Hand-over after the visit to a plant builder for dairies, breweries and juice makers. They want a hygienic mixproof valve manifold on a skid, 40 a year.

Four supply lines from the tanks meet five lines to the machines, and any supply must be able to feed any machine while neighbouring lines are cleaned in place. No single failed seal may let cleaning liquid into product, and a leak must run out where people see it. Cleaning must reach the sealing faces too. At its far end, each supply line opens to one common cleaning main under the same rule. Two supply lines must also empty at the skid.

Line ends are plain weld ends: supplies, cleaning main and four machine lines 104 x 2, the fifth machine line 70 x 2. Product is at 6 bar and 95 C, steam at 130 C. Flow is 40 m3/h in the large lines, 15 in the small one. Wetted surfaces are 0.8 µm Ra or better.

An open floor drain runs under the rear 600 mm of the skid. Elsewhere the floor must stay dry: drips go to a 129 x 2 waste pipe on the left, and whatever catches them falls at least 1% and is rinsed remotely from a 30 x 2 water pipe, also on the left.

The plant gives air at 6 to 8 bar (G3/4), which a fitter must be able to cut at the skid, and 24 V DC, 4 A, with an RS-485 bus on M12. Without air or current every valve shuts. Each reports its position.

The space is 2.0 m wide, 2.3 m long and 1.5 m high, and the hoist takes 1000 kg dry. Wetted seals are changed yearly without cutting pipe.

We build in a stainless equipment works with cutting, forming, machining, welding, finishing and electrical assembly, and with outside suppliers for castings, forgings, plastics, rubber, springs, heat treatment and catalogue parts.

# The design

**Twenty crossings, and what may never mix**

Four lines over five give 20 crossings. The mixing rule wants two seals at each, with a room between them that is open to the air. Three ordinary valves per crossing, two to block and one to bleed, would do that, but they make 60 valves. At only 14 kg each they weigh 840 kg, which leaves 160 kg of the hoist's limit for everything else. I take one double-seat valve per crossing: two discs on one axis, and a leakage room that drains through the lower disc. I estimate 27 kg each, 540 kg in all.

The supply lines run along the skid at 755 mm. The four large machine lines cross 131 mm lower, the small one 115 mm lower. Across the skid I set the valves at 300 mm. The actuators are 129 mm wide, so 171 mm stays free between the middle columns, where the air header runs. With its couplings the header is 140 mm wide; a 250 mm pitch would leave 121 mm and put the couplings' hose ends between the actuators, out of easy reach. Along the skid, the control tops with glands and elbows are about 167 mm deep. A pitch of 200 mm leaves 33 mm for hoses, while 300 mm stretches the skid to 2280 mm, 20 mm short of the limit. I take 250 mm.

**Discs that line pressure can't open**

The DN100 throat is 88 mm across with a 40 mm neck in it, which leaves π(44² - 20²) = 4825 mm², 61% of the line. At 40 m3/h that is 2.3 m/s. The DN65 throat keeps 55%.

Pressure in the lower line lifts the lower disc, which seals at about 46 mm radius. If only its 20 mm radius neck left the body, 6 bar would lift it with 0.6 x π(46² - 20²) = 3.2 kN. The main spring gives 2.6 kN shut, and 1.0 kN of that goes to the upper disc, so 1.6 kN remains and the valve would leak. I therefore give both discs balancers of 43 mm radius. The lift falls to 0.6 x π(46² - 43²) = 0.5 kN. The bead between the discs has the same radius, so pressure doesn't part them when they travel together.

The piston is 118 mm across. At 6 bar it gives 0.6 x π(59² - 15² - 7²) = 6.0 kN against 4.4 kN of spring at full stroke, a margin of 1.37. The stroke is 40 mm: the lower disc closes the 6 mm leakage room, then carries the upper one 34 mm.

To clean the sealing faces, two ring pistons lift each disc alone by 3 mm. A 0.25 mm gap round the lifted disc throttles the flow. In the DN65 valve the gap is 55 mm² and the eight 6 mm drain holes are 226 mm², so the room sees about 6 / (1 + (226/55)²) = 0.34 bar; the DN100 valve sees less. The other seal faces that instead of 6 bar.

**The far end of the supply lines**

A sixth row of double-seat valves could serve the cleaning main, but it passes 61% of the bore and leaves a blind end behind the last valve. I put a butterfly valve in line. Open, its 19 mm disc leaves about 74%. The disc has two rims with a groove between, and the hollow stem vents and drains that groove while the disc is shut. Two small tubes show any leak in an open funnel, from which a collector leads it to the floor drain.

A spring shuts the valve. Two rollers on the piston run in a helical slot that advances 25 mm per radian, so 2.9 kN gives 73 N m before friction. I allow 40 N m for the disc.

Two supply lines get a DN65 branch that leaves 30 degrees below horizontal, with a butterfly valve and a splash bell over the floor drain. A DN25 valve rinses the tray. That makes 27 valves.

**Tray and frame**

The tray covers all crossings and hangs inside the frame. Its floor falls 18 mm over 1426 mm, 1.26%, to a half-sunk outlet. The rinse valve's flanges stand outside it, so a pan under them drains into it through its wall.

The frame is 60 x 3 square tube in 304. Dry mass and 145 kg of liquid make 9.8 kN. If the two side rails took it all, evenly over 1830 mm, the moment would be 4.9 kN x 1830 / 8 = 1.12 kN m, or 93 MPa. Lines, valves and liquid come to about 885 kg on 24 posts, 362 N each if they share it evenly. Four posts stand on a light bridge of 30 x 3 tube over the tray; midspan moment is 0.33 kN m, 134 MPa; 304 yields at 210 MPa.

**Air and signals**

Pilots in a cabinet would need 67 hoses, three per double-seat valve and one per butterfly. I put them in the control tops, with a board that reads a magnet on the rod. Twelve couplings and twelve bus tees each feed a short string of tops. At 0.09 A each, 27 tops draw 2.4 A. A lockable G3/4 ball valve cuts the air and vents the header as it closes.

**How the pieces are made**

Wetted metal is 316L, except the butterfly stems: their squares need 17-4PH. At 800 double-seat bodies a year I have them investment-cast, with stock left wherever product touches, then turned, milled and polished. Discs, covers and rods are turned. The 104 mm tubes are rolled from strip, seam-welded and honed. Seat seals, shaft seals and liners are moulded EPDM. With 1080 control tops a year, their bases and hoods in PA6-GF30 and polycarbonate justify moulds. Pistons are hard-anodised aluminium. Clamps, pipe holders, bends, feet, fittings, pilot blocks, bearings and O-rings are bought.

Each actuator is closed in a press against its springs and laser-welded. A screwed cylinder could be opened with up to 2.9 kN behind it. The price is that a worn actuator is exchanged whole, so the discs and all wetted seals come off from outside.

**Order of assembly**

First the frame, tray and posts are welded. Bare bodies and tubes go into the holders and are TIG-welded by hand under purge gas; the roots are dressed through the open body mouths. The rear butterfly valves are set against their flanges, and the separately welded cleaning main is drawn onto them by through bolts. The small valves follow, then the double-seat inserts, dropped in from above and held by hinged clamps. Each valve gets its control top as soon as it is in place; cables and hoses come next, hoods last.

**Check against the brief**

The model that follows still lacks five things asked for below: a fall in the lines that empty, wider leak ways in the rear valves, a narrower mouth on the rinse tube, a sensor for the upper discs' lift, and a lifting arm for the inserts and the rear wafers. It can't be released without them.

- Routing: met, with a valve at all 20 crossings.
- Mixing: met at shut crossings, with two seals and an open room. The rear valves pass a little liquid to the funnel as they turn, and their 4 mm leak ways suit a seep, not a torn rim; to be tested. So the need is missed there: they must be widened until a torn rim leaves the groove almost without pressure; whether the stem, 11 mm thick at its foot, has room for that is still open. During a seat lift only one seal and the open room are left, so a failed seal could let liquid into a line that stands below the room's 0.34 bar. So a control top is to obey a lift command only together with a release for the other line, which the plant's controller may give only while that line holds no product. That delays the cleaning of these faces, and the line must be rinsed before product returns. The buyer must be asked whether production allows it; until then this need stays open.
- Visible leaks: met at the rear, in the open funnels. The large crossings drip at 505 mm, behind the tray's 511 mm rim, so people must stoop and look over it to see a leak; whether that will do is a question for the buyer.
- Cleaned sealing faces: the crossings have 3 mm lifts; 0.34 bar in the leakage room is to be tested. The butterfly valves have no such lift; their sealing faces are cleaned only while the disc is open, so it must open in each cleaning; whether that reaches the liner round the stem is to be tested.
- Emptying: not shown yet. Aimed at the line's axis, the tilted branch would leave about 2.6 mm of liquid along the line's bottom. So it sits 11 mm lower, measured square to its own axis (50 cos 30° - 33 = 10.3), and its bore reaches that bottom. But the lines lie level and hold some liquid back. They need a fall toward the branches; how much, and how the tray keeps its own, is still to be worked out.
- Line ends, waste and rinse pipes, air and bus connections: met, with 104 x 2 for supplies, main and four machine lines, 70 x 2 for the fifth, 129 x 2 and 30 x 2 on the left, G3/4 and M12.
- 6 bar: the crossings hold on paper, with 1.6 kN against 0.5 kN. Butterfly torque and seal life at 95 C and in steam are to be tested. Between its outer crossings, a steamed supply line grows 0.016 x 110 x 1.0 = 1.8 mm beside cold neighbours; the stress in welds and holders must be calculated.
- Flow: the throats pass it at 2.3 and 2.2 m/s; pressure loss is to be tested.
- Roughness: to be measured, hand-welded roots above all.
- 1% fall: met on the tray floor, 1.15% at its least, along the creases. Laid level, the short outlet would miss it, so it falls 2 mm over its 165 mm, 1.2%. The pan under the rinse valve falls 5 mm over 250 mm, 2%.
- Dry floor: met for drips; splash from the seat lifts is to be tested. The tray lies under the crossings. The rinse valve's flanges stand outside it, where a leak would reach the floor, so the pan catches it. The valve sits at 415 mm, high enough for the pan to drain into the tray, and a slanted 3 mm hole in the rinse tube wets the pan whenever the valve opens.
- Rinsing: how much of the tray the single inlet reaches is to be tested, and how far the small jet spreads in the pan. Under the rinse valve's flanges the need is missed. The rinse tube ends at full bore 113 mm past the small hole, so at 3 m/s only about 0.02 x 113/26 x 4.5 = 0.4 kPa drives the jet. That gives 0.9 m/s, which carries it 38 mm at best, while the flange joints lie 62 and 88 mm away, up the pan's slope. The tube's mouth must be narrowed until the jet reaches the farther joint; how far has to be worked out.
- Shut without air or current: springs do it on all 27 once the pressure is gone; closing against swollen liners is to be tested. A plain hand valve would trap the air in the header, and valves whose pilots are on would stay open. So it vents the header as it closes, and a padlock can hold it shut.
- Position reports: met for the main stroke of all 27, missed for the upper disc's 3 mm lift, as the magnet sits on the lower disc's rod. Each crossing needs a second sensor for it, which takes a cable, a third gland in the control top and a little of the spare 1.6 A. Where it sits, and what it reads on the hollow shaft, has to be worked out.
- 4 A supply: met, 2.4 A.
- Size: met, 1810 x 2080 x 1315 mm in 2000 x 2300 x 1500; cable loops add some 50 mm to the width.
- Mass: 850 kg is an estimate, to be weighed.
- Seal change: no pipe is cut at the crossings, but the need is missed until the inserts can be lifted out. The control top and its adapter must come off first. The lifted insert then reaches 1.46 m, which leaves about 40 mm under the 1.5 m limit for any lifting tackle. It needs a lifting arm that grips the cylinder from the side, and the outer columns must come out before the inner ones to make way for it; the arm's reach has to be worked out. At the rear, the main's holders are opened and it is eased back, so the site pipes must give a few millimetres; so must the water pipe at the rinse valve. Whether they can is a question for the buyer. A rear wafer lifted with its adapter on reaches 1.49 m and needs the arm too.

design.py (build123d, millimetres) builds the pieces and their assembly, and ends with product, the parts list, where each made piece names the folder of its shop programs. Its other words: bodies: what moves as one, the first standing still; joins: how the copies of a body hold; joints: a tree, each at 0 in the pose drawn; stops: copies that meet at the end of a range; couples: gears, screws, belts and cables; followers: pushed along until they touch; springs: their two ends; order: each copy with the way it comes from, and how far; show: about six seconds of the product at work; yearly: how many are made in a year; spec: the ratings, loads, sizes and flows of such a product; drives: what moves each axis; tools: tool points with their payload; harnesses: wires and cables with their ends, holds and runs, cut to length. Part 1 of 5:

FILE: design.py
"""Hygienic valve manifold: 4 x 5 double-seat valves and 7 butterfly valves on a skid with a drip tray."""

from collections import Counter, namedtuple
from math import copysign, cos, dist, hypot, pi, radians, sin, sqrt, tan

from build123d import *


# ---------------------------------------------------------------- skid
FRAME_W, FRAME_L, FRAME_TOP = 1560, 1890, 500
RAIL, RAIL_WALL = 60, 3
RAIL_X, RAIL_Y, RAIL_Z = (FRAME_W - RAIL) / 2, (FRAME_L - RAIL) / 2, FRAME_TOP - RAIL / 2
RAIL_UNDER = FRAME_TOP - RAIL
CROSS_Y = 445
LEG_BOTTOM, LEG_PLATE = 104, 20
PAD_D, PAD_H, FOOT_THREAD, FOOT_H = 62, 24, 16, 150
FOOT_BALL, FOOT_BALL_Z = 7, 19  # the spindle's ball, captive in the pad
LOCK_NUT_FLATS, LOCK_NUT_H = 24, 8  # ISO 4035 M16 under each leg
LIGHT_TUBE, LIGHT_WALL = 30, 3
BRIDGE_X, BRIDGE_Y, BRIDGE_TOP = 760, -290, 590
BRIDGE_Z = BRIDGE_TOP - LIGHT_TUBE / 2
POST_D = 25
BAND_W, BAND_T, BAND_BOSS = 30, 2.5, 5
SIGN_X, SIGN_W, SIGN_H, SIGN_LEG, SIGN_GAP, SIGN_T = 662, 220, 176, 40, 54, 5
NAME_W, NAME_H, NAME_Z = 200, 102, 118
TYPE_X, TYPE_HOLDER_W, TYPE_HOLDER_H, TYPE_HOLDER_T = 774, 168, 68, 3
TYPE_W, TYPE_H, TYPE_DROP, PLATE_T, RIVET_HOLE = 152, 58, 36, 1, 3.1
TYPE_RIVETS = [(a * (TYPE_W / 2 - 6), b * (TYPE_H / 2 - 6)) for a in (-1, 1) for b in (-1, 1)]

# ---------------------------------------------------------------- drip tray
TRAY_W, TRAY_L, TRAY_Y, TRAY_T = 1430, 1290, -235, 2
TRAY_Z, TRAY_WALL_H, TRAY_RIM, TRAY_FALL = 337, 146, 36, 18
OUTLET_D, OUTLET_Z, OUTLET_IN, OUTLET_OUT, OUTLET_SLOPE = 129, 323, 123, 42, 0.012
PAN_L, PAN_W, PAN_H, PAN_Z, PAN_FALL, PAN_MOUTH = 250, 114, 28, 340, 5, 15  # under the rinse valve
JET_D, JET_AT = 3, 100  # in the rinse tube, slanted toward the pan's far end
TAB_X, TAB_W, TAB_H, TAB_T, TAB_Z = 667, 45, 85, 5, 393

# ---------------------------------------------------------------- lines (DIN 11850 weld ends: 104 x 2, 70 x 2, 30 x 2)
PITCH_X, PITCH_Y, FIRST_ROW = 300, 250, -665
COLUMNS = [PITCH_X * (i - 1.5) for i in range(4)]
ROWS = [FIRST_ROW + PITCH_Y * j for j in range(5)]
LINE_D, LINE_WALL, LINE_Z = 104, 2, 755
FRONT_END, SIDE_END = -990, 828
REAR_VALVE_Y = 769
HEADER_REACH = RAIL_Y - REAR_VALVE_Y
BRANCH_Y, BRANCH_TILT, BRANCH_REACH, BRANCH_COLUMNS = 560, 30, 118, COLUMNS[2:]
BRANCH_DROP = 11  # square to the branch, so that its bore reaches the line's bottom
BEND_R = 80
BELL_D, BELL_H, BELL_T, BELL_CORNER, BELL_TOP, DOWN_TUBE = 154, 60, 1.5, 12, 557, 70
RINSE_AT = (-905, -780, 415)
HANGER_AT = (-763, RINSE_AT[1])  # behind the leg
LEAK_D, LEAK_BEND, VENT_PORT_X, VENT_PORT_Z, LEAK_END_Z = 8, 20, -44, 76, 560
FUNNEL_OFFSET, FUNNEL_D, FUNNEL_TOP, FUNNEL_SPOUT, LEAK_SPREAD = 114, 36, 567, 18, 7
DRAIN_PORT_X, DRAIN_PORT_Z = -47, -72
VENT_TUBE = (FUNNEL_OFFSET + LEAK_SPREAD + VENT_PORT_X, LINE_Z + VENT_PORT_Z - LEAK_END_Z)  # reach and fall
LEAK_TUBE = (FUNNEL_OFFSET - LEAK_SPREAD + DRAIN_PORT_X, LINE_Z + DRAIN_PORT_Z - LEAK_END_Z)
COLLECTOR_D, COLLECTOR_WALL, COLLECTOR_LEFT, COLLECTOR_RIGHT, COLLECTOR_DROP = 30, 2, -600, 365, 50
STAY, STAY_XS, STAY_L = 12, (-500, 130), 165
COLLECTOR_Z = FRAME_TOP + STAY + COLLECTOR_D / 2

# ---------------------------------------------------------------- air header and cable rail
HEADER_Z, HEADER_FRONT, HEADER_REAR, HEADER_CAP, AIR_BORE = 922, -947, 720, 3, 10
HEADER_WALL = 5  # takes the couplings' threads
HAND_VALVE_Y, HAND_VALVE_HALF, NIPPLE_L, COUPLING_L = -1037, 54, 51, 55
BAR_FRONT, BAR_H, BAR_T = -850, 45, 5
TEE_Z, TEE_AXIS, TEE_HALF, TEE_DROP = 26, 9, 25, 30
TAP_ROWS = [*ROWS, 625]
TEE_YS = [y + d for y in TAP_ROWS for d in (-93, 70)]
COUPLINGS = [(side, y + d) for y in (*ROWS, 740) for side, d in ((1, -77), (-1, -138))]
G18, G18_PITCH, G18_DEPTH = 9.73, 0.907, 9  # ISO 228 G1/8
G34, G34_PITCH = 26.44, 1.814  # ISO 228 G3/4

# ---------------------------------------------------------------- seals; none is shown
CORD, GROOVE_W, GROOVE_DEPTH = 2.5, 3.15, 2.2
FINE_CORD, FINE_GROOVE_W, FINE_GROOVE_DEPTH = 2, 2.65, 1.6
SQUEEZE = CORD - GROOVE_DEPTH
# moulded seat seals fill undercut pockets; corners outward and upward from the foot of their seat cone
DOVETAIL_R, DOVETAIL_H, DOVETAIL_ANGLE, RIB_R, RIB_W, RIB_TOP = -5.5, 3.5, 60, -1.3, 2.5, 6
UPPER_POCKET = ((DOVETAIL_R, 0), (DOVETAIL_R - DOVETAIL_H / tan(radians(DOVETAIL_ANGLE)), DOVETAIL_H), (RIB_R, DOVETAIL_H), (RIB_R, RIB_TOP),
                (RIB_R + RIB_W, RIB_TOP), (RIB_R + RIB_W, DOVETAIL_H), (DOVETAIL_H / 2, DOVETAIL_H))
UPPER_BEADS = ((1.7, 2.4), (1.2, 1.4), (0.1, 0.5), (-0.5, 0), (-2.5, 0), (-3.5, -0.5), (-4.5, -0.5))  # on the seat, and on the lower disc
POCKET_R, POCKET_AT, POCKET_UNDERCUT = 2, (-2.5, 1.8), 0.4  # the lower pocket is a dovetail with round corners
LOWER_POCKET = ((-0.5, -0.3), (-2.1, -0.55), (-4.5, 1.4, POCKET_R), (-4.5, 2.2), (-2.1, 4.15, POCKET_R), (-0.3, 3.8), (1.9, 3.8))
LOWER_HEEL, LOWER_BEAD = ((-4.2, 0.4), (-4.2, 3.2)), ((1.95, 2.8), (1.25, 1.4))
# a shaft seal is buttoned over its cover's T-shaped nose, and lies flush between balancer and body
CAP_H, CAP_T, NOSE_NECK_W, NOSE_UNDERCUT, SHAFT_BITE, MOUTH_BITE, BEAD_W = 7, 2, 2.5, 0.75, 0.3, 0.4, 1.5
GUIDE_H, GUIDE_T, GUIDE_SLIT = 8, 1.5, 10

FINE, RELIEF, THREAD_DEPTH, TAP_ROOM = 1.5, 2, 0.7, 2  # the usual pitch; then, in pitches, relief's width and depth and the hole under a tap
EDGE, LEAD_IN, LEAD_IN_L = 0.5, 1, 2.5
AIR_WAY, AIR_RISER, SPOT_FACE = 5, 4, 16
HSS, CARBIDE = 118, 140  # drill points
DRIVE_SPIGOT, SPIGOT_LAND, SPIGOT_RELIEF, SPIGOT_PLAY, LID_T = 18, 5, 1.5, 0.03, 5  # a cylinder is welded to its base and its head

# ---------------------------------------------------------------- double-seat valve; z from the upper line's axis
SeatSize = namedtuple("SeatSize", "name throat upper_ball lower_ball drop lower_d lower_port foot ferrule lantern_h window neck drain drain_hole")
SEAT_100 = SeatSize("DN100", throat=44, upper_ball=75, lower_ball=75, drop=131, lower_d=LINE_D, lower_port=70, foot=-196,
                    ferrule=65, lantern_h=79, window=76, neck=20, drain=17, drain_hole=8)
SEAT_65 = SeatSize("DN65", throat=29, upper_ball=66, lower_ball=56, drop=115, lower_d=70, lower_port=55, foot=-163,
                   ferrule=53, lantern_h=75, window=40, neck=15.5, drain=13, drain_hole=6)
ROW_SIZES = [SEAT_100] * 4 + [SEAT_65]
UPPER_PORT, PORT_BLEND, BODY_CORNER, BODY_TOP = 66, 15, 1, 63
UPPER_WALL, LOWER_WALL = 5, 6.5
# radii over the throat's
OVER_ROOM, OVER_BORE, OVER_MOUTH, OVER_WAIST, OVER_COLLAR, OVER_NECK, OVER_LANTERN = 3, 6, 7, 10, 11, 14, 14.5
OVER_SLEEVE = 2
OVER_BALANCER, OVER_COVER_THREAD = -1, 10  # both balancers match the bead between the discs, so that pressure doesn't part them
FERRULE_RIM, FERRULE_ANGLE = 2.85, 20  # DIN 32676 ferrule
CLAMP_H, CLAMP_OVER, CLAMP_GRIP, CLAMP_GAP = 18, 6.5, 4.5, 4
UPPER_SEAT, LOWER_SEAT, SEAT_H = -60, -74, 6  # foot and height of the seat cones
FLUSH_GAP = 0.25  # round a lifted disc; with 6 bar in a line it keeps the leakage room under 0.4 bar
DISC_GAP, ROD_BUSH_R, ROD_BUSH_L = 6, 12, 10
LOWER_DISC_FACE = UPPER_SEAT - DISC_GAP
STROKE, UPPER_LIFT, LOWER_LIFT, LIFT_GAP = 40, 3, 3, 1
UPPER_SPIGOT, LOWER_SPIGOT, COLLAR_H, COVER_GUIDE, COVER_GAP, COVER_PLAY = 12, 14, 5, -2, 0.3, 0.05
SLEEVE_L, SLEEVE_WALL = 54, 2
LANTERN_WALL, LANTERN_CORNER, WINDOW_H, WINDOW_DROP, LANTERN_HOLE = 6, 2.5, 21, 11.5, 8
WEEP_D, WEEP_ANGLES = 5, (90, 150)  # level with the upper cover's rim
PUNCH_HOLE, WETTED_CORNER = 9, 4
DRAIN_HOLES, HUB_T, HUB_THREAD, PUNCH_Z = 8, 28, 18, 9
UPPER_NECK, BALANCER_FOOT, COVER_H = 16, 14, 16
NECK_FLATS, NECK_FLATS_W, NECK_FLATS_Z = 27, 16, -16

# ---------------------------------------------------------------- its actuator; heights from the actuator's underside
ACT_R, ACT_H, ACT_JOINT = 64.5, 203, 27
ACT_FLOOR, ACT_HEAD, ACT_LID, ACT_NOSE, ACT_BORE, LIFT_BORE, FOOT_BORE = 33, 5.5, 3, 7.5, 59, 60.5, 62
LIFT_PORT_H, LIFT_PORTS, PORT_SEAT = 18, (-90, -60), 0.6
LIFT_RISER = 52
STEM_R, STEM_BORE, STEM_FOOT, STEM_THREAD_R, STEM_THREAD_L, STEM_SEAL_H, STEM_VENT_Z = 15, 9.25, -56, 13, 16, 8, -38.5
STEM_COLLAR, STEM_COLLAR_R, STEM_COLLAR_T, STEM_PILOT, STEM_TOP = 61, 28, 5, 21.5, 72
SECOND_SEAT = STEM_COLLAR + STEM_COLLAR_T
WELL_R, WELL_FLOOR = 45, 15  # the upper lift piston's cylinder
PISTON_H, PISTON_PLAY, UPPER_SOLE, UPPER_SOLE_H, LOWER_SOLE, LOWER_SOLE_H, LIFT_FLANGE_T = 10, 0.1, 28, 4.5, 36, 3, 5
LIFT_FLANGE = ACT_FLOOR + EDGE
LOWER_PISTON = LIFT_FLANGE + LIFT_FLANGE_T
UPPER_TRAVEL = LIFT_GAP + UPPER_LIFT
LOWER_TRAVEL = UPPER_TRAVEL + LIFT_GAP + LOWER_LIFT
UPPER_STOP, LOWER_STOP = LOWER_PISTON + UPPER_TRAVEL, LOWER_PISTON + LOWER_SOLE_H + PISTON_H + LOWER_TRAVEL
UPPER_LIFT_SEAL, LOWER_LIFT_SEAL = WELL_FLOOR + UPPER_SOLE_H + PISTON_H / 2, LOWER_PISTON + LOWER_SOLE_H + PISTON_H / 2
MAIN_PISTON, MAIN_SKIRT, HAT_ROOF, HAT_IN, HAT_OUT = 62, 8, 130, 31, 37
HAT_T, MAIN_HUB, UPPER_HUB, LIFT_RIM, SPRING_PILOT = 10, 19, 20, (33, 46), 45  # the roof's thickness, then radii
ROD_R, ROD_TOP_R, ROD_FOOT, ROD_TOP = 9, 7, -215, 244
ROD_THREAD_TOP = ACT_H - ACT_HEAD - ACT_NOSE - STROKE
ROD_STUD_R, ROD_STUD_L, ROD_THREAD_R, ROD_PORT = 5, 15, 8, 120
ROD_FLATS, ROD_FLATS_W, ROD_FLATS_Z = 12, 12, 226
Spring = namedtuple("Spring", "outer wire coils free fitted")
MAIN_SPRING = Spring(114, 11.5, 3.75, 187, ACT_H - ACT_HEAD - MAIN_PISTON - MAIN_SKIRT)  # preset; 2.6 to 4.4 kN
SECOND_SPRING = Spring(56, 6, 5.5, 116, HAT_ROOF - SECOND_SEAT)  # 1 kN

# ---------------------------------------------------------------- quarter-turn actuators
Drive = namedtuple("Drive", "name r bore length boss joint nose shaft hat guide guide_at guide_l grip pin pin_l roller roller_l twist sunk bush spring")
Bush = namedtuple("Bush", "wall length flange washer_bore washer")  # ISO 3547 flanged bush and ISO 6525 thrust washer; radii
LARGE = Drive("large", r=64.5, bore=60, length=258, boss=3, joint=38, nose=13, shaft=17.5, hat=43, guide=16, guide_at=31, guide_l=90, grip=18,
              pin=10, pin_l=80, roller=14, roller_l=15, twist=91.6, sunk=0, bush=Bush(2, 26, 23.5, 14, 24),
              spring=Spring(114, 12, 6, 266, 178))  # 2.9 to 4.25 kN
SMALL = Drive("small", r=44.5, bore=40, length=180, boss=13, joint=20, nose=2, shaft=12.5, hat=30.5, guide=10, guide_at=23, guide_l=75, grip=13,
              pin=8, pin_l=60, roller=12, roller_l=10, twist=92, sunk=5.5, bush=Bush(1.5, 16.5, 17.5, 10, 18),
              spring=Spring(78, 8, 5.5, 170, 118))  # 1.15 to 2 kN
DRIVE_HEAD, DRIVE_CORNER, HEAD_THREAD, QUARTER = 14, 4, 14.5, 90
CAM_PIN_H, CAM_OVERRUN, CAM_BRIDGE, CAM_COLLAR, CAM_FILLET, THRUST_T, ROLLER_GAP = 17, 8, 6, 4, 0.8, 1.5, 1
SOCKET, SOCKET_DEPTH, SOCKET_CORNER, SOCKET_PILOT, CHIP_ROOM = 12, 12, 1, 0.4, 4
BUSH_Z, CAM_SEAL = THRUST_T + CAM_COLLAR + 0.2, 8
TARGET_R, TARGET_STUD_R, TARGET_STUD_L, TARGET_THREAD = 6, 3, 8, 9.5
BASE_PLATE, BASE_BLEND = (100, 144, 6), 8
MOUNT_HOLE, MOUNT_THREAD = 6.6, 12
MOUNT_R, BASE_TURN = 28, 25  # the small base goes on in two positions
CAM_PLAY, GUIDE_PLAY, JOURNAL_PLAY, PIN_TIGHT = 0.15, 0.1, 0.03, 0.03

# ---------------------------------------------------------------- butterfly valves; pipe along y, stem along z
FlySize = namedtuple("FlySize", "name tube bore flange housing width plate_at plate_t neck_end circle bolt angles pad stem square pivot drive mounts")
FRONT_BOLTS, REAR_BOLTS = (60, 120), (240, 300)  # each is screwed into the far flange; the lower pair enters from behind, clear of the branches
FLY_100 = FlySize("DN100", tube=LINE_D / 2, bore=LINE_D / 2 - LINE_WALL, flange=82.5, housing=80, width=36, plate_at=72.5, plate_t=14, neck_end=123, circle=70,
                  bolt=8, angles=FRONT_BOLTS + REAR_BOLTS, pad=90, stem=8, square=12, pivot=11, drive=LARGE,
                  mounts=[(a * 41, b * 63) for a in (-1, 1) for b in (-1, 1)])
FLY_65 = FlySize("DN65", tube=35, bore=33, flange=59, housing=57, width=30, plate_at=26, plate_t=10, neck_end=45, circle=50,
                 bolt=8, angles=(30, 150, 210, 330), pad=92, stem=6, square=9, pivot=8, drive=SMALL, mounts=[(0, -MOUNT_R), (0, MOUNT_R)])
FLY_25 = FlySize("DN25", tube=15, bore=13, flange=42.5, housing=41, width=26, plate_at=24, plate_t=10, neck_end=42, circle=33,
                 bolt=6, angles=(45, 135, 225, 315), pad=78, stem=5, square=7, pivot=6, drive=SMALL, mounts=[(0, -MOUNT_R), (0, MOUNT_R)])
LINER_T, LINER_TIGHT, LINER_SQUEEZE, STEM_BITE, DISC_BITE = 7, 0.3, 0.5, 0.4, 0.4
STEM_HEAD_R, STEM_PLAY, CENTRE_HOLE, HUB_LAND, LEAK_GROOVE, LEAK_RIMS = 8, 0.06, 2.5, 1.5, (7, 4), 10
LEAK_HUB, LEAK_NOTCH, COCK_D, COCK_Z, LEAK_WAY = 45.4, (10.5, 42, 6), 4, 51.5, 5  # the notch's inner end, floor and width
DRAIN_LUG = (53, 22)  # under the leakage valve's housing
HUB_OVER, NECK_W, PAD_R, PAD_T, PAD_RECESS, RECESS_W, CAST_CORNER = 11, 40, 36, 8, 4, 56, 1.5
BLOCK_UNDER, FLANGE_FLAT, LUG_ANGLES = 67, 69, (90, 270)
POINTER_T, POINTER_W, POINTER_FLAG, POINTER_SHUT, RECESS_CORNER = 3.5, 14, 26, 135, 12
POINTER_HUB, POINTER_FLAT, POINTER_PLAY = 21, 15, 0.2

# ---------------------------------------------------------------- control top; z from its neck's underside
ADAPTER_R, ADAPTER_H, ADAPTER_LOWER, ADAPTER_UPPER, ADAPTER_THREAD_L = 25, 15, 15, 21, 12
ADAPTER_FLATS, ADAPTER_HEXAGON = 46, 55
THIMBLE_R, THIMBLE_BORE, THIMBLE_TOP, THIMBLE_ROOF, ADAPTER_SEAL_Z = 9.5, 7.5, 80, 74, -22
BREATHER_D, BREATHER_X = 3, 11.3
MAGNET_R, MAGNET_BORE, MAGNET_H = 7, 4.5, 6
MAGNET_Z = ROD_TOP - ACT_H - ADAPTER_H
BOWL_R, BOWL_Z, BOWL_WALL, NECK_BLEND, SEAM_R, SEAM_Z = 51.5, 56, 3.8, 5, 53.5, 95
SPIGOT_R, SPIGOT_TOP, HOOD_SEAL_Z, HOOD_SEAL_R, HOOD_SQUEEZE = 51, 108, 98, 49.5, 0.25  # the seal is greased
HOOD_R, HOOD_Z, HOOD_WALL, LENS_R, LENS_SEAT, LENS_RIM = 53, 140.5, 2.5, 36.5, 175.5, 2.2
BOSS_X, BOSS_Z, GLAND_FACE, AIR_FACE, NOZZLE_END = 32, 82, -52, 62, 76
GLAND_THREAD, DRAFT, RIB_ROOT = (12, 1.5, 14), 0.6, 0.6
NECK_THREAD_L, CORED_NECK, CORED_GLAND = 14, (19.2, 19.5), 4.5  # radii as moulded
AIR_PORTS = [(-BOSS_X, BOSS_Z), (-20, 62), (0, 62), (20, 62)]  # supply, then the outlets
ELBOW_PORTS = {1: AIR_PORTS[:2], 3: AIR_PORTS[::3]}  # by the number of pilots: supply and main outlet
CARTRIDGE_PORTS = {1: [], 3: AIR_PORTS[1:3]}  # the seat lifts' outlets are push-in cartridges of the pilot block
HOSE_D, HOSE_GRIP = 6, 15
PILOT_FACE, PILOT_Z, PILOT_PORT_R, EXHAUST_R = 25, 54, 7.75, 4.5  # a sleeve's end is the ISO 1179-1 seat of its G1/8 port
AIR_BOSS_R, ELBOW_COLLAR = 11.5, 9.5
SLEEVES = [*((x, z, PILOT_PORT_R, AIR_FACE) for x, z in AIR_PORTS), (BOSS_X, BOSS_Z, EXHAUST_R, NOZZLE_END)]  # x, z, the hole's radius and mouth
SLEEVE_PLAY, SLEEVE_SEAL_Y, SLEEVE_SEAL_W, CORE_STOCK = 0.1, 52, 1.5, 0.3
BUS_SOCKET, PILOT_SOCKET_Z = (31, 136), 150  # on the board
COIL_SOCKET = (0, PILOT_FACE + 2, 132)  # on the pilot block
ELBOW_AXIS, ELBOW_REACH, TWIN_PITCH, THROTTLE_L, BANJO_AXIS = 11.5, 22, 12, 33, 23
BOARD_Y, BOARD_T, BOARD_FOOT, BOARD_SEAT, BOARD_TOP = -12.6, 2, 24, 76, 173
BOARD_FOOT_W, BOARD_W, BOARD_HEAD_W, BOARD_GUIDE, BOARD_GRIP = 20, 88, 66, 28, 2.5


# ================================================================ sketches that many pieces share
def section(*corners, plane=Plane.XZ):
    """A closed outline; a corner with a third number is reached by an arc of that radius."""
    with BuildSketch(plane) as sketch:
        with BuildLine():
            for start, end in zip(corners, corners[1:] + corners[:1]):
                if len(end) == 3:
                    RadiusArc(start[:2], end[:2], end[2])
                else:
                    Line(start[:2], end)
        make_face()
    return sketch.sketch


def circle(r, at=(0, 0, 0), way=(0, 0, 1), bore=0):
    """A circle or ring that faces along way."""
    with BuildSketch(Plane(origin=at, z_dir=way)) as sketch:
        Circle(r)
        if bore:
            Circle(bore, mode=Mode.SUBTRACT)
    return sketch.sketch


def hexagon(flats, at=(0, 0, 0), way=(0, 0, 1)):
    with BuildSketch(Plane(origin=at, z_dir=way)) as sketch:
        RegularPolygon(flats / 2, 6, major_radius=False)
    return sketch.sketch


def square_tube(side, wall, plane=Plane.XY):
    with BuildSketch(plane) as sketch:
        RectangleRounded(side, side, wall + 1)
        RectangleRounded(side - 2 * wall, side - 2 * wall, 1, mode=Mode.SUBTRACT)
    return sketch.sketch


def groove(r, floor, z, width):
    """The corners of a groove centred on z; a negative width where the outline runs downward."""
    return (r, z - width / 2), (floor, z - width / 2), (floor, z + width / 2), (r, z + width / 2)


def stud(r, root, tip, pitch=FINE):
    """The corners of an outside thread, from the relief at its shoulder to its chamfered tip."""
    way, depth = copysign(1, tip - root), THREAD_DEPTH * pitch
    start = root + way * RELIEF * pitch
    return (r - depth, root), (r - depth, start), (r, start), (r, tip - way * depth), (r - depth, tip)


def core_drill(d, pitch):
    return round(d - pitch + 0.01, 1)


def drill_point(d, point):
    return d / 2 / tan(radians(point / 2))


def drilled(d, depth, at, way, point=HSS):
    """Half section of a blind hole with the drill's point, and its axis."""
    return hole_section(at, way, (d / 2, 0), (d / 2, depth), (0, depth + drill_point(d, point)))


def tapped(d, pitch, depth, at, way, point=HSS):
    """Half section of a blind thread with the core hole under it, and its axis."""
    core, floor = core_drill(d, pitch), depth + TAP_ROOM * pitch
    return hole_section(at, way, (d / 2, 0), (d / 2, depth), (core / 2, depth), (core / 2, floor), (0, floor + drill_point(core, point)))


def hole_section(at, way, *corners):
    mouth = Plane(origin=at, z_dir=way)
    return section((0, 0), *corners, plane=Plane(origin=at, x_dir=mouth.x_dir, z_dir=-mouth.y_dir)), Axis(at, way)


def air_drillings(seat_r, angle, z, riser, floor=None):
    """A spot-faced ISO 228 G1/8 port, the way inward from it, and the riser from there to the cylinder's floor if that lies higher."""
    seat, inward = (*polar(seat_r, angle), z), (*polar(-1, angle), 0)
    ways = [hole_section(seat, inward, (0, -2), (SPOT_FACE / 2, -2), (SPOT_FACE / 2, 0)), tapped(G18, G18_PITCH, G18_DEPTH, seat, inward),
            drilled(AIR_WAY, seat_r - riser + 3, seat, inward)]
    return ways + ([drilled(AIR_RISER, floor - z, (*polar(riser, angle), floor), DOWN)] if floor else [])


def rise(ball, r):
    """Height above a ball's centre at which it is r from its axis."""
    return sqrt(ball**2 - r**2)


def ferrule_thickness(size, r):
    return FERRULE_RIM + (size.ferrule - r) * tan(radians(FERRULE_ANGLE))


def rings(part, r):
    return part.edges().filter_by(GeomType.CIRCLE).filter_by(lambda edge: abs(edge.radius - r) < 0.001)


def polar(r, angle):
    return r * cos(radians(angle)), r * sin(radians(angle))


ON_FLOOR = (Align.CENTER, Align.CENTER, Align.MIN)
X, Y, Z = (1, 0, 0), (0, 1, 0), (0, 0, 1)
LEFT, FRONT, DOWN = (-1, 0, 0), (0, -1, 0), (0, 0, -1)


# ================================================================ frame
def make_rail(length, side=RAIL, wall=RAIL_WALL):
    """Along x, mitred at both ends, the long side toward -y."""
    with BuildPart() as rail:
        extrude(square_tube(side, wall, Plane.YZ), length / 2, both=True)
        long, short = length / 2, length / 2 - side
        mitres = section((-long, -side / 2), (long, -side / 2), (short, side / 2), (-short, side / 2), plane=Plane.XY)
        extrude(mitres, side, both=True, mode=Mode.INTERSECT)
    return rail.part


def make_square_tube(side, wall, length):
    with BuildPart() as tube:
        extrude(square_tube(side, wall), length)
    return tube.part


def make_cross_member():
    return make_square_tube(RAIL, RAIL_WALL, FRAME_W - 2 * RAIL)


def make_leg():
    return make_square_tube(RAIL, RAIL_WALL, RAIL_UNDER - LEG_BOTTOM - LEG_PLATE)


def make_bridge_leg():
    """Mitred to the bridge, so that no tube end stays open; the long side toward +x."""
    with BuildPart() as leg:
        extrude(square_tube(LIGHT_TUBE, LIGHT_WALL), BRIDGE_TOP - FRAME_TOP + LIGHT_TUBE)
        split(bisect_by=Plane(origin=(0, 0, BRIDGE_Z - FRAME_TOP), z_dir=(1, 0, -1)))
    return leg.part


def make_bridge():
    return make_rail(2 * BRIDGE_X + LIGHT_TUBE, LIGHT_TUBE, LIGHT_WALL)


def make_header_post():
    return make_square_tube(LIGHT_TUBE, LIGHT_WALL, HEADER_Z - LIGHT_TUBE / 2 - FRAME_TOP)


def make_leg_plate():
    with BuildPart() as plate:
        with BuildSketch():
            RectangleRounded(RAIL, RAIL, RAIL_WALL + 1)
            Circle(FOOT_THREAD / 2, mode=Mode.SUBTRACT)
        extrude(amount=LEG_PLATE)
    return plate.part


def make_foot_pad():
    r = PAD_D / 2
    with BuildPart() as pad:
        revolve(section((0, 0), (r - 2, 0), (r, 3), (r, 9), (r - 5, 16, -9), (12, PAD_H), (0, PAD_H)), Axis.Z)
        with Locations((0, 0, FOOT_BALL_Z)):
            Sphere(FOOT_BALL, mode=Mode.SUBTRACT)
    return pad.part


def make_foot_spindle():
    r = FOOT_THREAD / 2
    with BuildPart() as spindle:
        revolve(section((0, PAD_H), (12, PAD_H), (11, PAD_H + 5), (r, PAD_H + 10), (r, FOOT_H - 1), (r - 1, FOOT_H), (0, FOOT_H)), Axis.Z)
        with Locations((0, 0, FOOT_BALL_Z)):
            Sphere(FOOT_BALL)
        with Locations((r + 0.5, 0, PAD_H + 22), (-r - 0.5, 0, PAD_H + 22)):
            Box(4, FOOT_THREAD, 14, mode=Mode.SUBTRACT)  # flats for a 13 spanner
        extrude(hexagon(LOCK_NUT_FLATS, (0, 0, LEG_BOTTOM)), -LOCK_NUT_H)  # the foot's own lock nut as tightened, in one with the spindle
    return spindle.part


def make_post(line_z, d, foot=FRAME_TOP):
    with BuildPart() as post:
        extrude(circle(POST_D / 2), line_z - d / 2 - BAND_BOSS - foot)
    return post.part


def make_long_post():
    return make_post(LINE_Z, LINE_D)


def make_short_post(size):
    return make_post(LINE_Z - size.drop, size.lower_d)


def make_bridge_post():
    return make_post(LINE_Z, LINE_D, BRIDGE_TOP)


def make_rinse_hanger():
    """Takes the rinse valve's weight off the tray's wall."""
    with BuildPart() as hanger:
        extrude(circle(POST_D / 2), RAIL_UNDER - RINSE_AT[2] - FLY_25.tube)
    return hanger.part


def make_pipe_holder(d):
    """Round a tube along y: two half bands with their ears and screws, drawn as one."""
    ear = d / 2 + 10
    with BuildPart() as holder:
        extrude(circle(d / 2 + BAND_T, way=Y), BAND_W / 2, both=True)
        with BuildSketch():
            SlotCenterToCenter(2 * ear - 4, 24)
        extrude(amount=BAND_T, both=True)
        for x in (-ear, ear):
            extrude(hexagon(10, (x, 0, BAND_T)), 4)
            extrude(circle(3, (x, 0, 0)), -9)
        extrude(circle(POST_D / 2), -d / 2 - BAND_BOSS)
        extrude(circle(d / 2, way=Y), BAND_W, both=True, mode=Mode.SUBTRACT)
    return holder.part


def make_sign_holder():
    with BuildPart() as holder:
        with BuildSketch() as flat:
            Rectangle(SIGN_W, SIGN_H, align=(Align.CENTER, Align.MIN))
            Rectangle(SIGN_W - 2 * SIGN_LEG, SIGN_GAP, align=(Align.CENTER, Align.MIN), mode=Mode.SUBTRACT)
            fillet(flat.vertices().filter_by_position(Axis.Y, 1, SIGN_H), 12)
        extrude(amount=SIGN_T)
    return holder.part


def make_name_plate():
    with BuildPart() as plate:
        with BuildSketch():
            RectangleRounded(NAME_W, NAME_H, 5)
        extrude(amount=PLATE_T)
    return plate.part


def make_type_holder():
    with BuildPart() as holder:
        with BuildSketch() as flat:
            with Locations((0, TYPE_DROP)):
                Rectangle(TYPE_HOLDER_W, TYPE_HOLDER_H, align=(Align.CENTER, Align.MAX))
            fillet(flat.vertices().group_by(Axis.Y)[0].sort_by(Axis.X)[-1], 10)
            with Locations(*TYPE_RIVETS):
                Circle(RIVET_HOLE / 2, mode=Mode.SUBTRACT)
        extrude(amount=TYPE_HOLDER_T)
    return holder.part


def make_type_plate():
    with BuildPart() as plate:
        with BuildSketch():
            RectangleRounded(TYPE_W, TYPE_H, 4)
            with Locations(*TYPE_RIVETS):
                Circle(RIVET_HOLE / 2, mode=Mode.SUBTRACT)
        extrude(amount=PLATE_T)
    return plate.part


# ================================================================ drip tray
def make_tray_floor():
    """Three facets that fall to the middle of the left edge."""
    x, y = TRAY_W / 2 - TRAY_T, TRAY_L / 2 - TRAY_T
    low = (-x, 0, -TRAY_FALL)
    corners = [(-x, -y, 0), (x, -y, 0), (x, y, 0), (-x, y, 0)]
    with BuildPart() as floor:
        for a, b in zip(corners, corners[1:]):
            extrude(Face(Wire.make_polygon([low, a, b])), TRAY_T, dir=Z)
        with Locations(low):
            Box(2 * (OUTLET_IN + TRAY_T), OUTLET_D, 4 * TRAY_FALL, mode=Mode.SUBTRACT)
    return floor.part


def make_tray_wall(length, inside):
    """Along x, its outer face on y = 0; the splash rim leans toward +y and is mitred to its neighbours."""
    t, top, half = TRAY_T, TRAY_WALL_H, inside / 2 - 2
    outer, inner = [(2 * t - r * cos(pi / 4), top + r * sin(pi / 4)) for r in (2 * t, t)]
    rim_plane = Plane(origin=(0, *inner), x_dir=X, z_dir=(0, -1, 1))
    tip = half - TRAY_RIM * cos(pi / 4)
    with BuildPart() as wall:
        Box(length, t, top, align=(Align.CENTER, Align.MIN, Align.MIN))
        extrude(section((0, top), (*outer, 2 * t), inner, (t, top, -t), plane=Plane.YZ), half, both=True)
        extrude(section((-half, 0), (half, 0), (tip, TRAY_RIM), (-tip, TRAY_RIM), plane=rim_plane), t)
    return wall.part


def make_tray_outlet_wall():
    blank = make_tray_wall(TRAY_L, TRAY_L - 2 * TRAY_T)
    with BuildPart() as wall:
        add(blank)
        extrude(section((-TRAY_L / 2, 0), (0, -TRAY_FALL), (TRAY_L / 2, 0)), TRAY_T, dir=Y)
        extrude(circle(OUTLET_D / 2, (0, -TRAY_T, OUTLET_Z - TRAY_Z - 2 * OUTLET_SLOPE * TRAY_T), (0, 1, OUTLET_SLOPE)), 3 * TRAY_T,
                mode=Mode.SUBTRACT)
        extrude(circle(FLY_25.bore, (TRAY_Y - RINSE_AT[1], 0, RINSE_AT[2] - TRAY_Z), Y), TRAY_T, mode=Mode.SUBTRACT)
        with Locations((TRAY_Y - RINSE_AT[1], 0, PAN_Z + TRAY_T - TRAY_Z)):
            Box(PAN_W - 2 * TRAY_T, 4 * TRAY_T, PAN_MOUTH, align=ON_FLOOR, mode=Mode.SUBTRACT)
    return wall.part


def make_tray_outlet():
    """EN 10357 A DN125, falling outward; inside the tray only its lower half is left."""
    with BuildPart() as outlet:
        extrude(circle(OUTLET_D / 2, (-OUTLET_OUT, 0, -OUTLET_SLOPE * OUTLET_OUT), (1, 0, OUTLET_SLOPE), OUTLET_D / 2 - LINE_WALL),
                OUTLET_OUT + OUTLET_IN + TRAY_T)
        split(bisect_by=Plane.YZ.offset(OUTLET_IN), keep=Keep.BOTTOM)
        Box(OUTLET_IN, 2 * OUTLET_D, OUTLET_D, align=(Align.MIN, Align.CENTER, Align.MIN), mode=Mode.SUBTRACT)
    return outlet.part


def make_outlet_end():
    with BuildPart() as end:
        with BuildSketch():
            with Locations((0, OUTLET_SLOPE * OUTLET_IN)):
                Circle(OUTLET_D / 2)
            Rectangle(2 * OUTLET_D, OUTLET_D, align=(Align.CENTER, Align.MIN), mode=Mode.SUBTRACT)
        extrude(amount=TRAY_T)
    return end.part


def make_drip_pan():
    """Catches what the rinse valve's flanges lose, and falls toward a slot in the tray's wall."""
    with BuildPart() as pan:
        extrude(section((0, 0), (0, PAN_H), (-PAN_L, PAN_H), (-PAN_L, PAN_FALL)), PAN_W / 2, both=True)
        extrude(section((TRAY_T, TRAY_T), (TRAY_T, 2 * PAN_H), (TRAY_T - PAN_L, 2 * PAN_H), (TRAY_T - PAN_L, PAN_FALL + TRAY_T)),
                PAN_W / 2 - TRAY_T, both=True, mode=Mode.SUBTRACT)
    return pan.part


def make_tray_tab():
    with BuildPart() as tab:
        Box(TAB_W, TAB_T, TAB_H, align=ON_FLOOR)
    return tab.part


# ================================================================ lines
def make_tube(d, length, wall=LINE_WALL):
    with BuildPart() as tube:
        extrude(circle(d / 2, bore=d / 2 - wall), length)
    return tube.part


REAR_TUBE_Y = ROWS[-1] + UPPER_PORT
REAR_TUBE_L = REAR_VALVE_Y - FLY_100.neck_end - REAR_TUBE_Y


def make_front_tube():
    return make_tube(LINE_D, ROWS[0] - UPPER_PORT - FRONT_END)


def make_upper_spool():
    return make_tube(LINE_D, PITCH_Y - 2 * UPPER_PORT)


def make_rear_tube():
    return make_tube(LINE_D, REAR_TUBE_L)


def make_down_tube():
    return make_tube(2 * FLY_65.tube, DOWN_TUBE)


def make_rinse_tube():
    """A slanted hole in its underside is to rinse the drip pan; the mouth must still be narrowed to give it pressure."""
    blank = make_tube(2 * FLY_25.tube, -RINSE_AT[0] - FLY_25.neck_end - TRAY_W / 2, FLY_25.tube - FLY_25.bore)
    with BuildPart() as tube:
        add(blank)
        extrude(circle(JET_D / 2, (0, 0, JET_AT), (1, 0, 1)), 2 * FLY_25.tube, mode=Mode.SUBTRACT)
    return tube.part


def make_side_tube(size):
    return make_tube(size.lower_d, SIDE_END - COLUMNS[-1] - size.lower_port)


def make_lower_spool(size):
    return make_tube(size.lower_d, PITCH_X - 2 * size.lower_port)


def make_branch_tube():
    with BuildPart() as tube:
        extrude(circle(LINE_D / 2, bore=LINE_D / 2 - LINE_WALL), REAR_TUBE_L)
        extrude(circle(FLY_65.bore, (-BRANCH_DROP, 0, BRANCH_Y - REAR_TUBE_Y), Y), LINE_D, mode=Mode.SUBTRACT)
    return tube.part


def make_branch_stub():
    """Along z, saddled on a line along y, below its axis."""
    with BuildPart() as stub:
        extrude(circle(FLY_65.tube, (BRANCH_DROP, 0, 0), bore=FLY_65.bore), BRANCH_REACH - FLY_65.neck_end)
        extrude(circle(LINE_D / 2, way=Y), LINE_D, both=True, mode=Mode.SUBTRACT)
    return stub.part


def make_drain_bend():
    """DIN 11852 bend, rising from the origin and turning toward -x."""
    with BuildPart() as bend:
        revolve(circle(FLY_65.tube, bore=FLY_65.bore), Axis((-BEND_R, 0, 0), FRONT), 90 - BRANCH_TILT)
    return bend.part


def make_splash_bell():
    r, t, corner = BELL_D / 2, BELL_T, BELL_CORNER
    with BuildPart() as bell:
        revolve(section((FLY_65.tube, 0), (r - corner, 0), (r, corner, -corner), (r, BELL_H), (r - t, BELL_H), (r - t, corner),
                        (r - corner, t, corner - t), (FLY_65.tube, t)), Axis.Z)
    return bell.part


def tee_notch(x, y):
    """The right-angled mitre of an equal tee, its point on the header's axis."""
    return section((x, y), (x - 2 * LINE_D, y - 2 * LINE_D), (x + 2 * LINE_D, y - 2 * LINE_D), plane=Plane.XY)


def make_rear_header():
    with BuildPart() as header:
        with BuildSketch(Plane.YZ):
            Circle(LINE_D / 2)
            Circle(LINE_D / 2 - LINE_WALL, mode=Mode.SUBTRACT)
        extrude(amount=SIDE_END, both=True)
        for x in COLUMNS:
            extrude(tee_notch(x, 0), LINE_D, both=True, mode=Mode.SUBTRACT)
    return header.part


def make_leak_tube(reach, fall):
    """Runs toward -x, then down."""
    with BuildPart() as tube:
        with BuildLine(Plane.XZ) as way:
            FilletPolyline((0, 0), (-reach, 0), (-reach, -fall), radius=LEAK_BEND)
        sweep(circle(LEAK_D / 2, way=X, bore=LEAK_D / 2 - 1), way.line)
    return tube.part


def make_funnel():
    r, spout, top, foot = FUNNEL_D / 2, FUNNEL_SPOUT / 2, FUNNEL_TOP - COLLECTOR_Z, 9
    with BuildPart() as funnel:
        revolve(section((spout - 1.5, foot), (spout, foot), (spout, 16), (r - 4, 20), (r - 4, top - 9), (r, top - 5), (r, top),
                        (r - 1.5, top), (r - 1.5, top - 4), (r - 5.5, top - 8), (r - 5.5, 21), (spout - 1.5, 17)), Axis.Z)
    return funnel.part


def make_collector():
    """Along x, mitred at the origin for its spout."""
    r = COLLECTOR_D / 2
    with BuildPart() as tube:
        extrude(circle(r, (r, 0, 0), LEFT, r - COLLECTOR_WALL), COLLECTOR_RIGHT - COLLECTOR_LEFT + r)
        split(bisect_by=Plane(origin=(0, 0, 0), z_dir=(-1, 0, 1)))
        for x in COLUMNS:
            extrude(circle(FUNNEL_SPOUT / 2, (x - FUNNEL_OFFSET - COLLECTOR_RIGHT, 0, 0)), COLLECTOR_D, mode=Mode.SUBTRACT)
    return tube.part


def make_collector_spout():
    r = COLLECTOR_D / 2
    with BuildPart() as tube:
        extrude(circle(r, (0, 0, r), DOWN, r - COLLECTOR_WALL), COLLECTOR_DROP + r)
        split(bisect_by=Plane(origin=(0, 0, 0), z_dir=(1, 0, -1)))
    return tube.part


def make_collector_cap():
    with BuildPart() as cap:
        extrude(circle(COLLECTOR_D / 2), 2)
    return cap.part


def make_collector_stay():
    with BuildPart() as stay:
        Box(STAY, STAY_L, STAY, align=(Align.CENTER, Align.MIN, Align.MIN))
    return stay.part


# ================================================================ air header
def make_air_header():
    with BuildPart() as header:
        extrude(square_tube(LIGHT_TUBE, HEADER_WALL, Plane.XZ), HEADER_REAR - HEADER_FRONT, dir=Y)
        for side, y in COUPLINGS:
            extrude(circle(G18 / 2, (0, y - HEADER_FRONT, 0), (side, 0, 0)), LIGHT_TUBE, mode=Mode.SUBTRACT)
    return header.part


def make_header_cap():
    with BuildPart() as cap:
        with BuildSketch():
            RectangleRounded(LIGHT_TUBE, LIGHT_TUBE, HEADER_WALL + 1)
        extrude(amount=HEADER_CAP)
    return cap.part


def make_header_nipple():
    """Its collar closes the header's front end."""
    with BuildPart() as nipple:
        revolve(section((AIR_BORE, 0), (LIGHT_TUBE / 2, 0), (LIGHT_TUBE / 2, HEADER_CAP), (G34 / 2, HEADER_CAP + 2), (G34 / 2, NIPPLE_L - 1.5),
                        (G34 / 2 - 1.5, NIPPLE_L), (AIR_BORE, NIPPLE_L)), Axis.Z)
    return nipple.part


def make_cable_rail():
    with BuildPart() as bar:
        Box(BAR_T, HEADER_REAR - BAR_FRONT, BAR_H, align=(Align.CENTER, Align.MIN, Align.MIN))
        for y in TEE_YS:
            extrude(circle(2.5, (0, y - BAR_FRONT, TEE_Z), X), BAR_T, both=True, mode=Mode.SUBTRACT)
    return bar.part


def make_bus_tee(inlet=False):
    """Moulded onto the trunk, which runs along y; IEC 61076-2-101 M12 socket along z, captive M5 screw behind. The first has an M12 plug toward -y."""
    with BuildPart() as tee:
        Box(20, 30, 17, align=ON_FLOOR)
        fillet(tee.edges().filter_by(Axis.Y), 4)
        extrude(circle(7.5, (0, 0, TEE_AXIS), Y), TEE_HALF)
        extrude(circle(6, (0, 0, TEE_AXIS), FRONT), TEE_HALF)
        extrude(circle(6), TEE_DROP)
        extrude(circle(2.5), -BAR_T)
        extrude(circle(4.1, (0, 0, TEE_DROP), DOWN), 9, mode=Mode.SUBTRACT)
        if inlet:
            extrude(circle(4.1, (0, -TEE_HALF, TEE_AXIS), Y), 9, mode=Mode.SUBTRACT)
            with BuildSketch(Plane(origin=(0, 9 - TEE_HALF, TEE_AXIS), z_dir=FRONT)):
                with PolarLocations(2.5, 4, 45):
                    Circle(0.5)
            extrude(amount=6)
    return tee.part


def make_air_coupling():
    with BuildPart() as coupling:
        revolve(section((2, -6), (G18 / 2, -6), (G18 / 2, 0), (6, 0), (6, 26), (8, 27), (8, 42), (5, 44), (5, COUPLING_L),
                        (3, COUPLING_L), (3, 40), (2, 40)), Axis.Z)
        extrude(hexagon(14, (0, 0, 16)), 7)
        extrude(circle(2), 40, mode=Mode.SUBTRACT)
    return coupling.part


def make_hand_valve_body():
    """Three-piece ball valve along y, ISO 228 G3/4 ports, with a vent and an eye for a padlock."""
    ties = [(a * 18, b * 18) for a in (-1, 1) for b in (-1, 1)]
    with BuildPart() as body:
        extrude(circle(16, way=Y), HAND_VALVE_HALF, both=True)
        extrude(circle(21, way=Y), 28, both=True)
        with BuildSketch(Plane.XZ.offset(14), Plane.XZ.offset(-22)):
            RectangleRounded(48, 48, 7)
        extrude(amount=8)
        for x, z in ties:
            extrude(circle(3, (x, 0, z), Y), 30, both=True)
            extrude(hexagon(10, (x, 22, z), Y), 5)
            extrude(hexagon(10, (x, -22, z), FRONT), 5)
        extrude(circle(10), 32)
        with Locations((0, 0, 32)):
            Box(28, 28, 4, align=ON_FLOOR)
        with Locations((-26, 0, 32)):
            Box(26, 18, 4, align=ON_FLOOR)
        extrude(circle(3.5, (-27, 0, 32)), 4, mode=Mode.SUBTRACT)
        extrude(circle(2.5, way=X), 24, mode=Mode.SUBTRACT)
        extrude(circle(10, way=Y), HAND_VALVE_HALF, both=True, mode=Mode.SUBTRACT)
        for side in (-1, 1):
            extrude(circle(G34 / 2, (0, side * HAND_VALVE_HALF, 0), (0, -side, 0)), 17, mode=Mode.SUBTRACT)
        Sphere(16.1, mode=Mode.SUBTRACT)
        extrude(circle(5.05), 36, mode=Mode.SUBTRACT)
    return body.part


def make_hand_valve_lever():
    """Ball, stem and lever. Shut, the ball's side hole vents the header; open, the seats, not shown, cover it."""
    with BuildPart() as lever:
        Sphere(16)
        extrude(circle(5), 50)
        extrude(circle(10, way=Y), 16, both=True, mode=Mode.SUBTRACT)
        extrude(section((-37, 40), (14, 40), (38, 62), (60, 62), (60, 65), (37, 65), (13, 43), (-37, 43), plane=Plane.YZ), 9, both=True)
        extrude(circle(3.5, (0, -27, 40)), 3, mode=Mode.SUBTRACT)
        extrude(circle(2.5, way=LEFT), 17, mode=Mode.SUBTRACT)
        extrude(hexagon(13, (0, 0, 43)), 6)
        with BuildSketch(Plane(origin=(0, 42, 63.5), x_dir=X, z_dir=Y)):
            RectangleRounded(20, 6, 2.5)
        extrude(amount=83)
    return lever.part


# ================================================================ double-seat valve
def chamber(ball, port, reach, plane):
    """Half section of a ball that flows into two opposite ports."""
    root = rise(ball + PORT_BLEND, port + PORT_BLEND)
    share = ball / (ball + PORT_BLEND)
    u, v = root * share, (port + PORT_BLEND) * share
    return section((-reach, 0), (reach, 0), (reach, port), (root, port), (u, v, PORT_BLEND), (-u, v, -ball), (-root, port, PORT_BLEND),
                   (-reach, port), plane=plane)


def body_outside(size):
    """Two chambers with their ports, on an upright with a ferrule at each end."""
    low, foot, neck, waist = -size.drop, size.foot, size.throat + OVER_NECK, size.throat + OVER_WAIST
    root = ferrule_thickness(size, neck + 1)
    upright = section((0, foot), (size.ferrule, foot), (size.ferrule, foot + FERRULE_RIM), (neck + 1, foot + root), (neck, foot + root + 1.4),
                      (neck, low - 20), (waist, low), (waist, 0), (neck, 20), (neck, BODY_TOP - root - 1.4), (neck + 1, BODY_TOP - root),
                      (size.ferrule, BODY_TOP - FERRULE_RIM), (size.ferrule, BODY_TOP), (0, BODY_TOP))
    with BuildPart() as solid:
        revolve(upright, Axis.Z)
        revolve(chamber(size.upper_ball, LINE_D / 2, UPPER_PORT, Plane.YX), Axis.Y)
        revolve(chamber(size.lower_ball, size.lower_d / 2, size.lower_port, Plane.XY.offset(low)), Axis((0, 0, low), X))
        chamfer(solid.edges().filter_by(GeomType.BSPLINE), BODY_CORNER)
    return solid.part


def seats(size):
    """Upward from the throat past the lower seat, the leakage room and the upper seat."""
    t = size.throat
    return (t, LOWER_SEAT), (t + OVER_ROOM, LOWER_SEAT + SEAT_H), (t + OVER_ROOM, UPPER_SEAT), (t + OVER_BORE, UPPER_SEAT + SEAT_H)


def body_room(size, stock=0):
    """Half section of both mouths, both chambers and the seats between them."""
    low, foot, throat = -size.drop, size.foot, size.throat - stock
    mouth, bore, lip = throat + OVER_MOUTH, throat + OVER_BORE, throat + OVER_MOUTH + LEAD_IN
    upper, lower = size.upper_ball - UPPER_WALL - stock, size.lower_ball - LOWER_WALL - stock
    return section((0, foot - 20), (lip, foot - 20), (lip, foot), (mouth, foot + LEAD_IN_L), (mouth, low - rise(lower, mouth)),
                   (throat, low + rise(lower, throat), -lower), *((r - stock, z) for r, z in seats(size)),
                   (bore, -rise(upper, bore)), (mouth, rise(upper, mouth), -upper), (mouth, BODY_TOP - LEAD_IN_L), (lip, BODY_TOP),
                   (lip, BODY_TOP + 20), (0, BODY_TOP + 20))


def make_body(size):
    outside = body_outside(size)
    with BuildPart() as body:
        add(outside)
        revolve(body_room(size), Axis.Z, mode=Mode.SUBTRACT)
        extrude(circle(LINE_D / 2 - LINE_WALL, way=Y), 2 * UPPER_PORT, both=True, mode=Mode.SUBTRACT)
        extrude(circle(size.lower_d / 2 - LINE_WALL, (0, 0, -size.drop), X), 2 * size.lower_port, both=True, mode=Mode.SUBTRACT)
    return body.part


def from_seat(seat, corners):
    return [(seat[0] + r, seat[1] + z, *arc) for r, z, *arc in corners]


def disc_rim(seat, pocket):
    """Up a disc's edge on the cone that starts at seat: the seal's pocket and the metal stop."""
    rim = OVER_ROOM - FLUSH_GAP
    return from_seat(seat, (*pocket, (rim, rim * SEAT_H / OVER_ROOM)))


def upper_seal_section(size):
    return from_seat(seats(size)[2], UPPER_POCKET + UPPER_BEADS)


def lower_seal_section(size):
    """Its bevelled heel leaves the rubber room to swell."""
    return from_seat(seats(size)[0], (*LOWER_POCKET[:2], *LOWER_HEEL, LOWER_POCKET[4][:2], *LOWER_POCKET[5:], *LOWER_BEAD))


def make_upper_seat_seal(size):
    """It seals on the upper seat and, while the valve is open, on the lower disc."""
    with BuildPart() as seal:
        revolve(section(*upper_seal_section(size)), Axis.Z)
    return seal.part


def make_lower_seat_seal(size):
    with BuildPart() as seal:
        revolve(section(*lower_seal_section(size)), Axis.Z)
    return seal.part


def actuator_z(size):
    return BODY_TOP + size.lantern_h


def make_upper_disc_blank(size):
    """Disc and balancer in one."""
    t, face, top = size.throat, UPPER_SEAT, actuator_z(size) + STEM_FOOT
    balancer, rim, thread, core = t + OVER_BALANCER, t + OVER_BORE - FLUSH_GAP, top - STEM_THREAD_L - 3, STEM_THREAD_R - FINE / 2
    floor = thread - TAP_ROOM * FINE
    with BuildPart() as disc:
        revolve(section((ROD_BUSH_R, face), *disc_rim(seats(size)[2], [(0, 0)]), (rim, face + 12), (UPPER_NECK, face + 22),
                        (UPPER_NECK, BALANCER_FOOT - 8), (balancer, BALANCER_FOOT), (balancer, top - LEAD_IN_L), (balancer - LEAD_IN, top),
                        (STEM_THREAD_R, top), (STEM_THREAD_R, thread), (core, thread), (core, floor), (STEM_BORE, floor),
                        (STEM_BORE, face + ROD_BUSH_L), (ROD_BUSH_R, face + ROD_BUSH_L)), Axis.Z)
        fillet(rings(disc, UPPER_NECK), WETTED_CORNER)
    return disc.part


def seal_pocket(seat, pocket):
    """A pocket's corners, closed outside the disc."""
    return from_seat(seat, (*pocket, (OVER_ROOM, -1)))

def make_upper_disc(size):
    """A spanner on its neck takes it off the hollow shaft, with the actuator left shut."""
    blank = make_upper_disc_blank(size)
    with BuildPart() as disc:
        add(blank)
        revolve(section(*seal_pocket(seats(size)[2], UPPER_POCKET)), Axis.Z, mode=Mode.SUBTRACT)
        with Locations(*((0, side * (NECK_FLATS + UPPER_NECK) / 2, NECK_FLATS_Z) for side in (-1, 1))):
            Box(2 * UPPER_NECK, UPPER_NECK, NECK_FLATS_W, mode=Mode.SUBTRACT)
    return disc.part


def make_rod_bush():
    """A PTFE lip toward the leakage room and a guide band behind it, in a steel case; drawn as one."""
    r, band = ROD_BUSH_R + 0.05, ROD_R + 0.05
    with BuildPart() as bush:
        revolve(section((ROD_R, 0), (r, 0), (r, ROD_BUSH_L - 1), (r - EDGE, ROD_BUSH_L), (band, ROD_BUSH_L), (band, 3), (ROD_R, 2)), Axis.Z)
    return bush.part


def drain_holes(size):
    return [polar(size.drain - size.drain_hole / 2 - 0.25, 360 * k / DRAIN_HOLES) for k in range(DRAIN_HOLES)]


def balancer_end(size):
    return size.foot - SLEEVE_L + 2
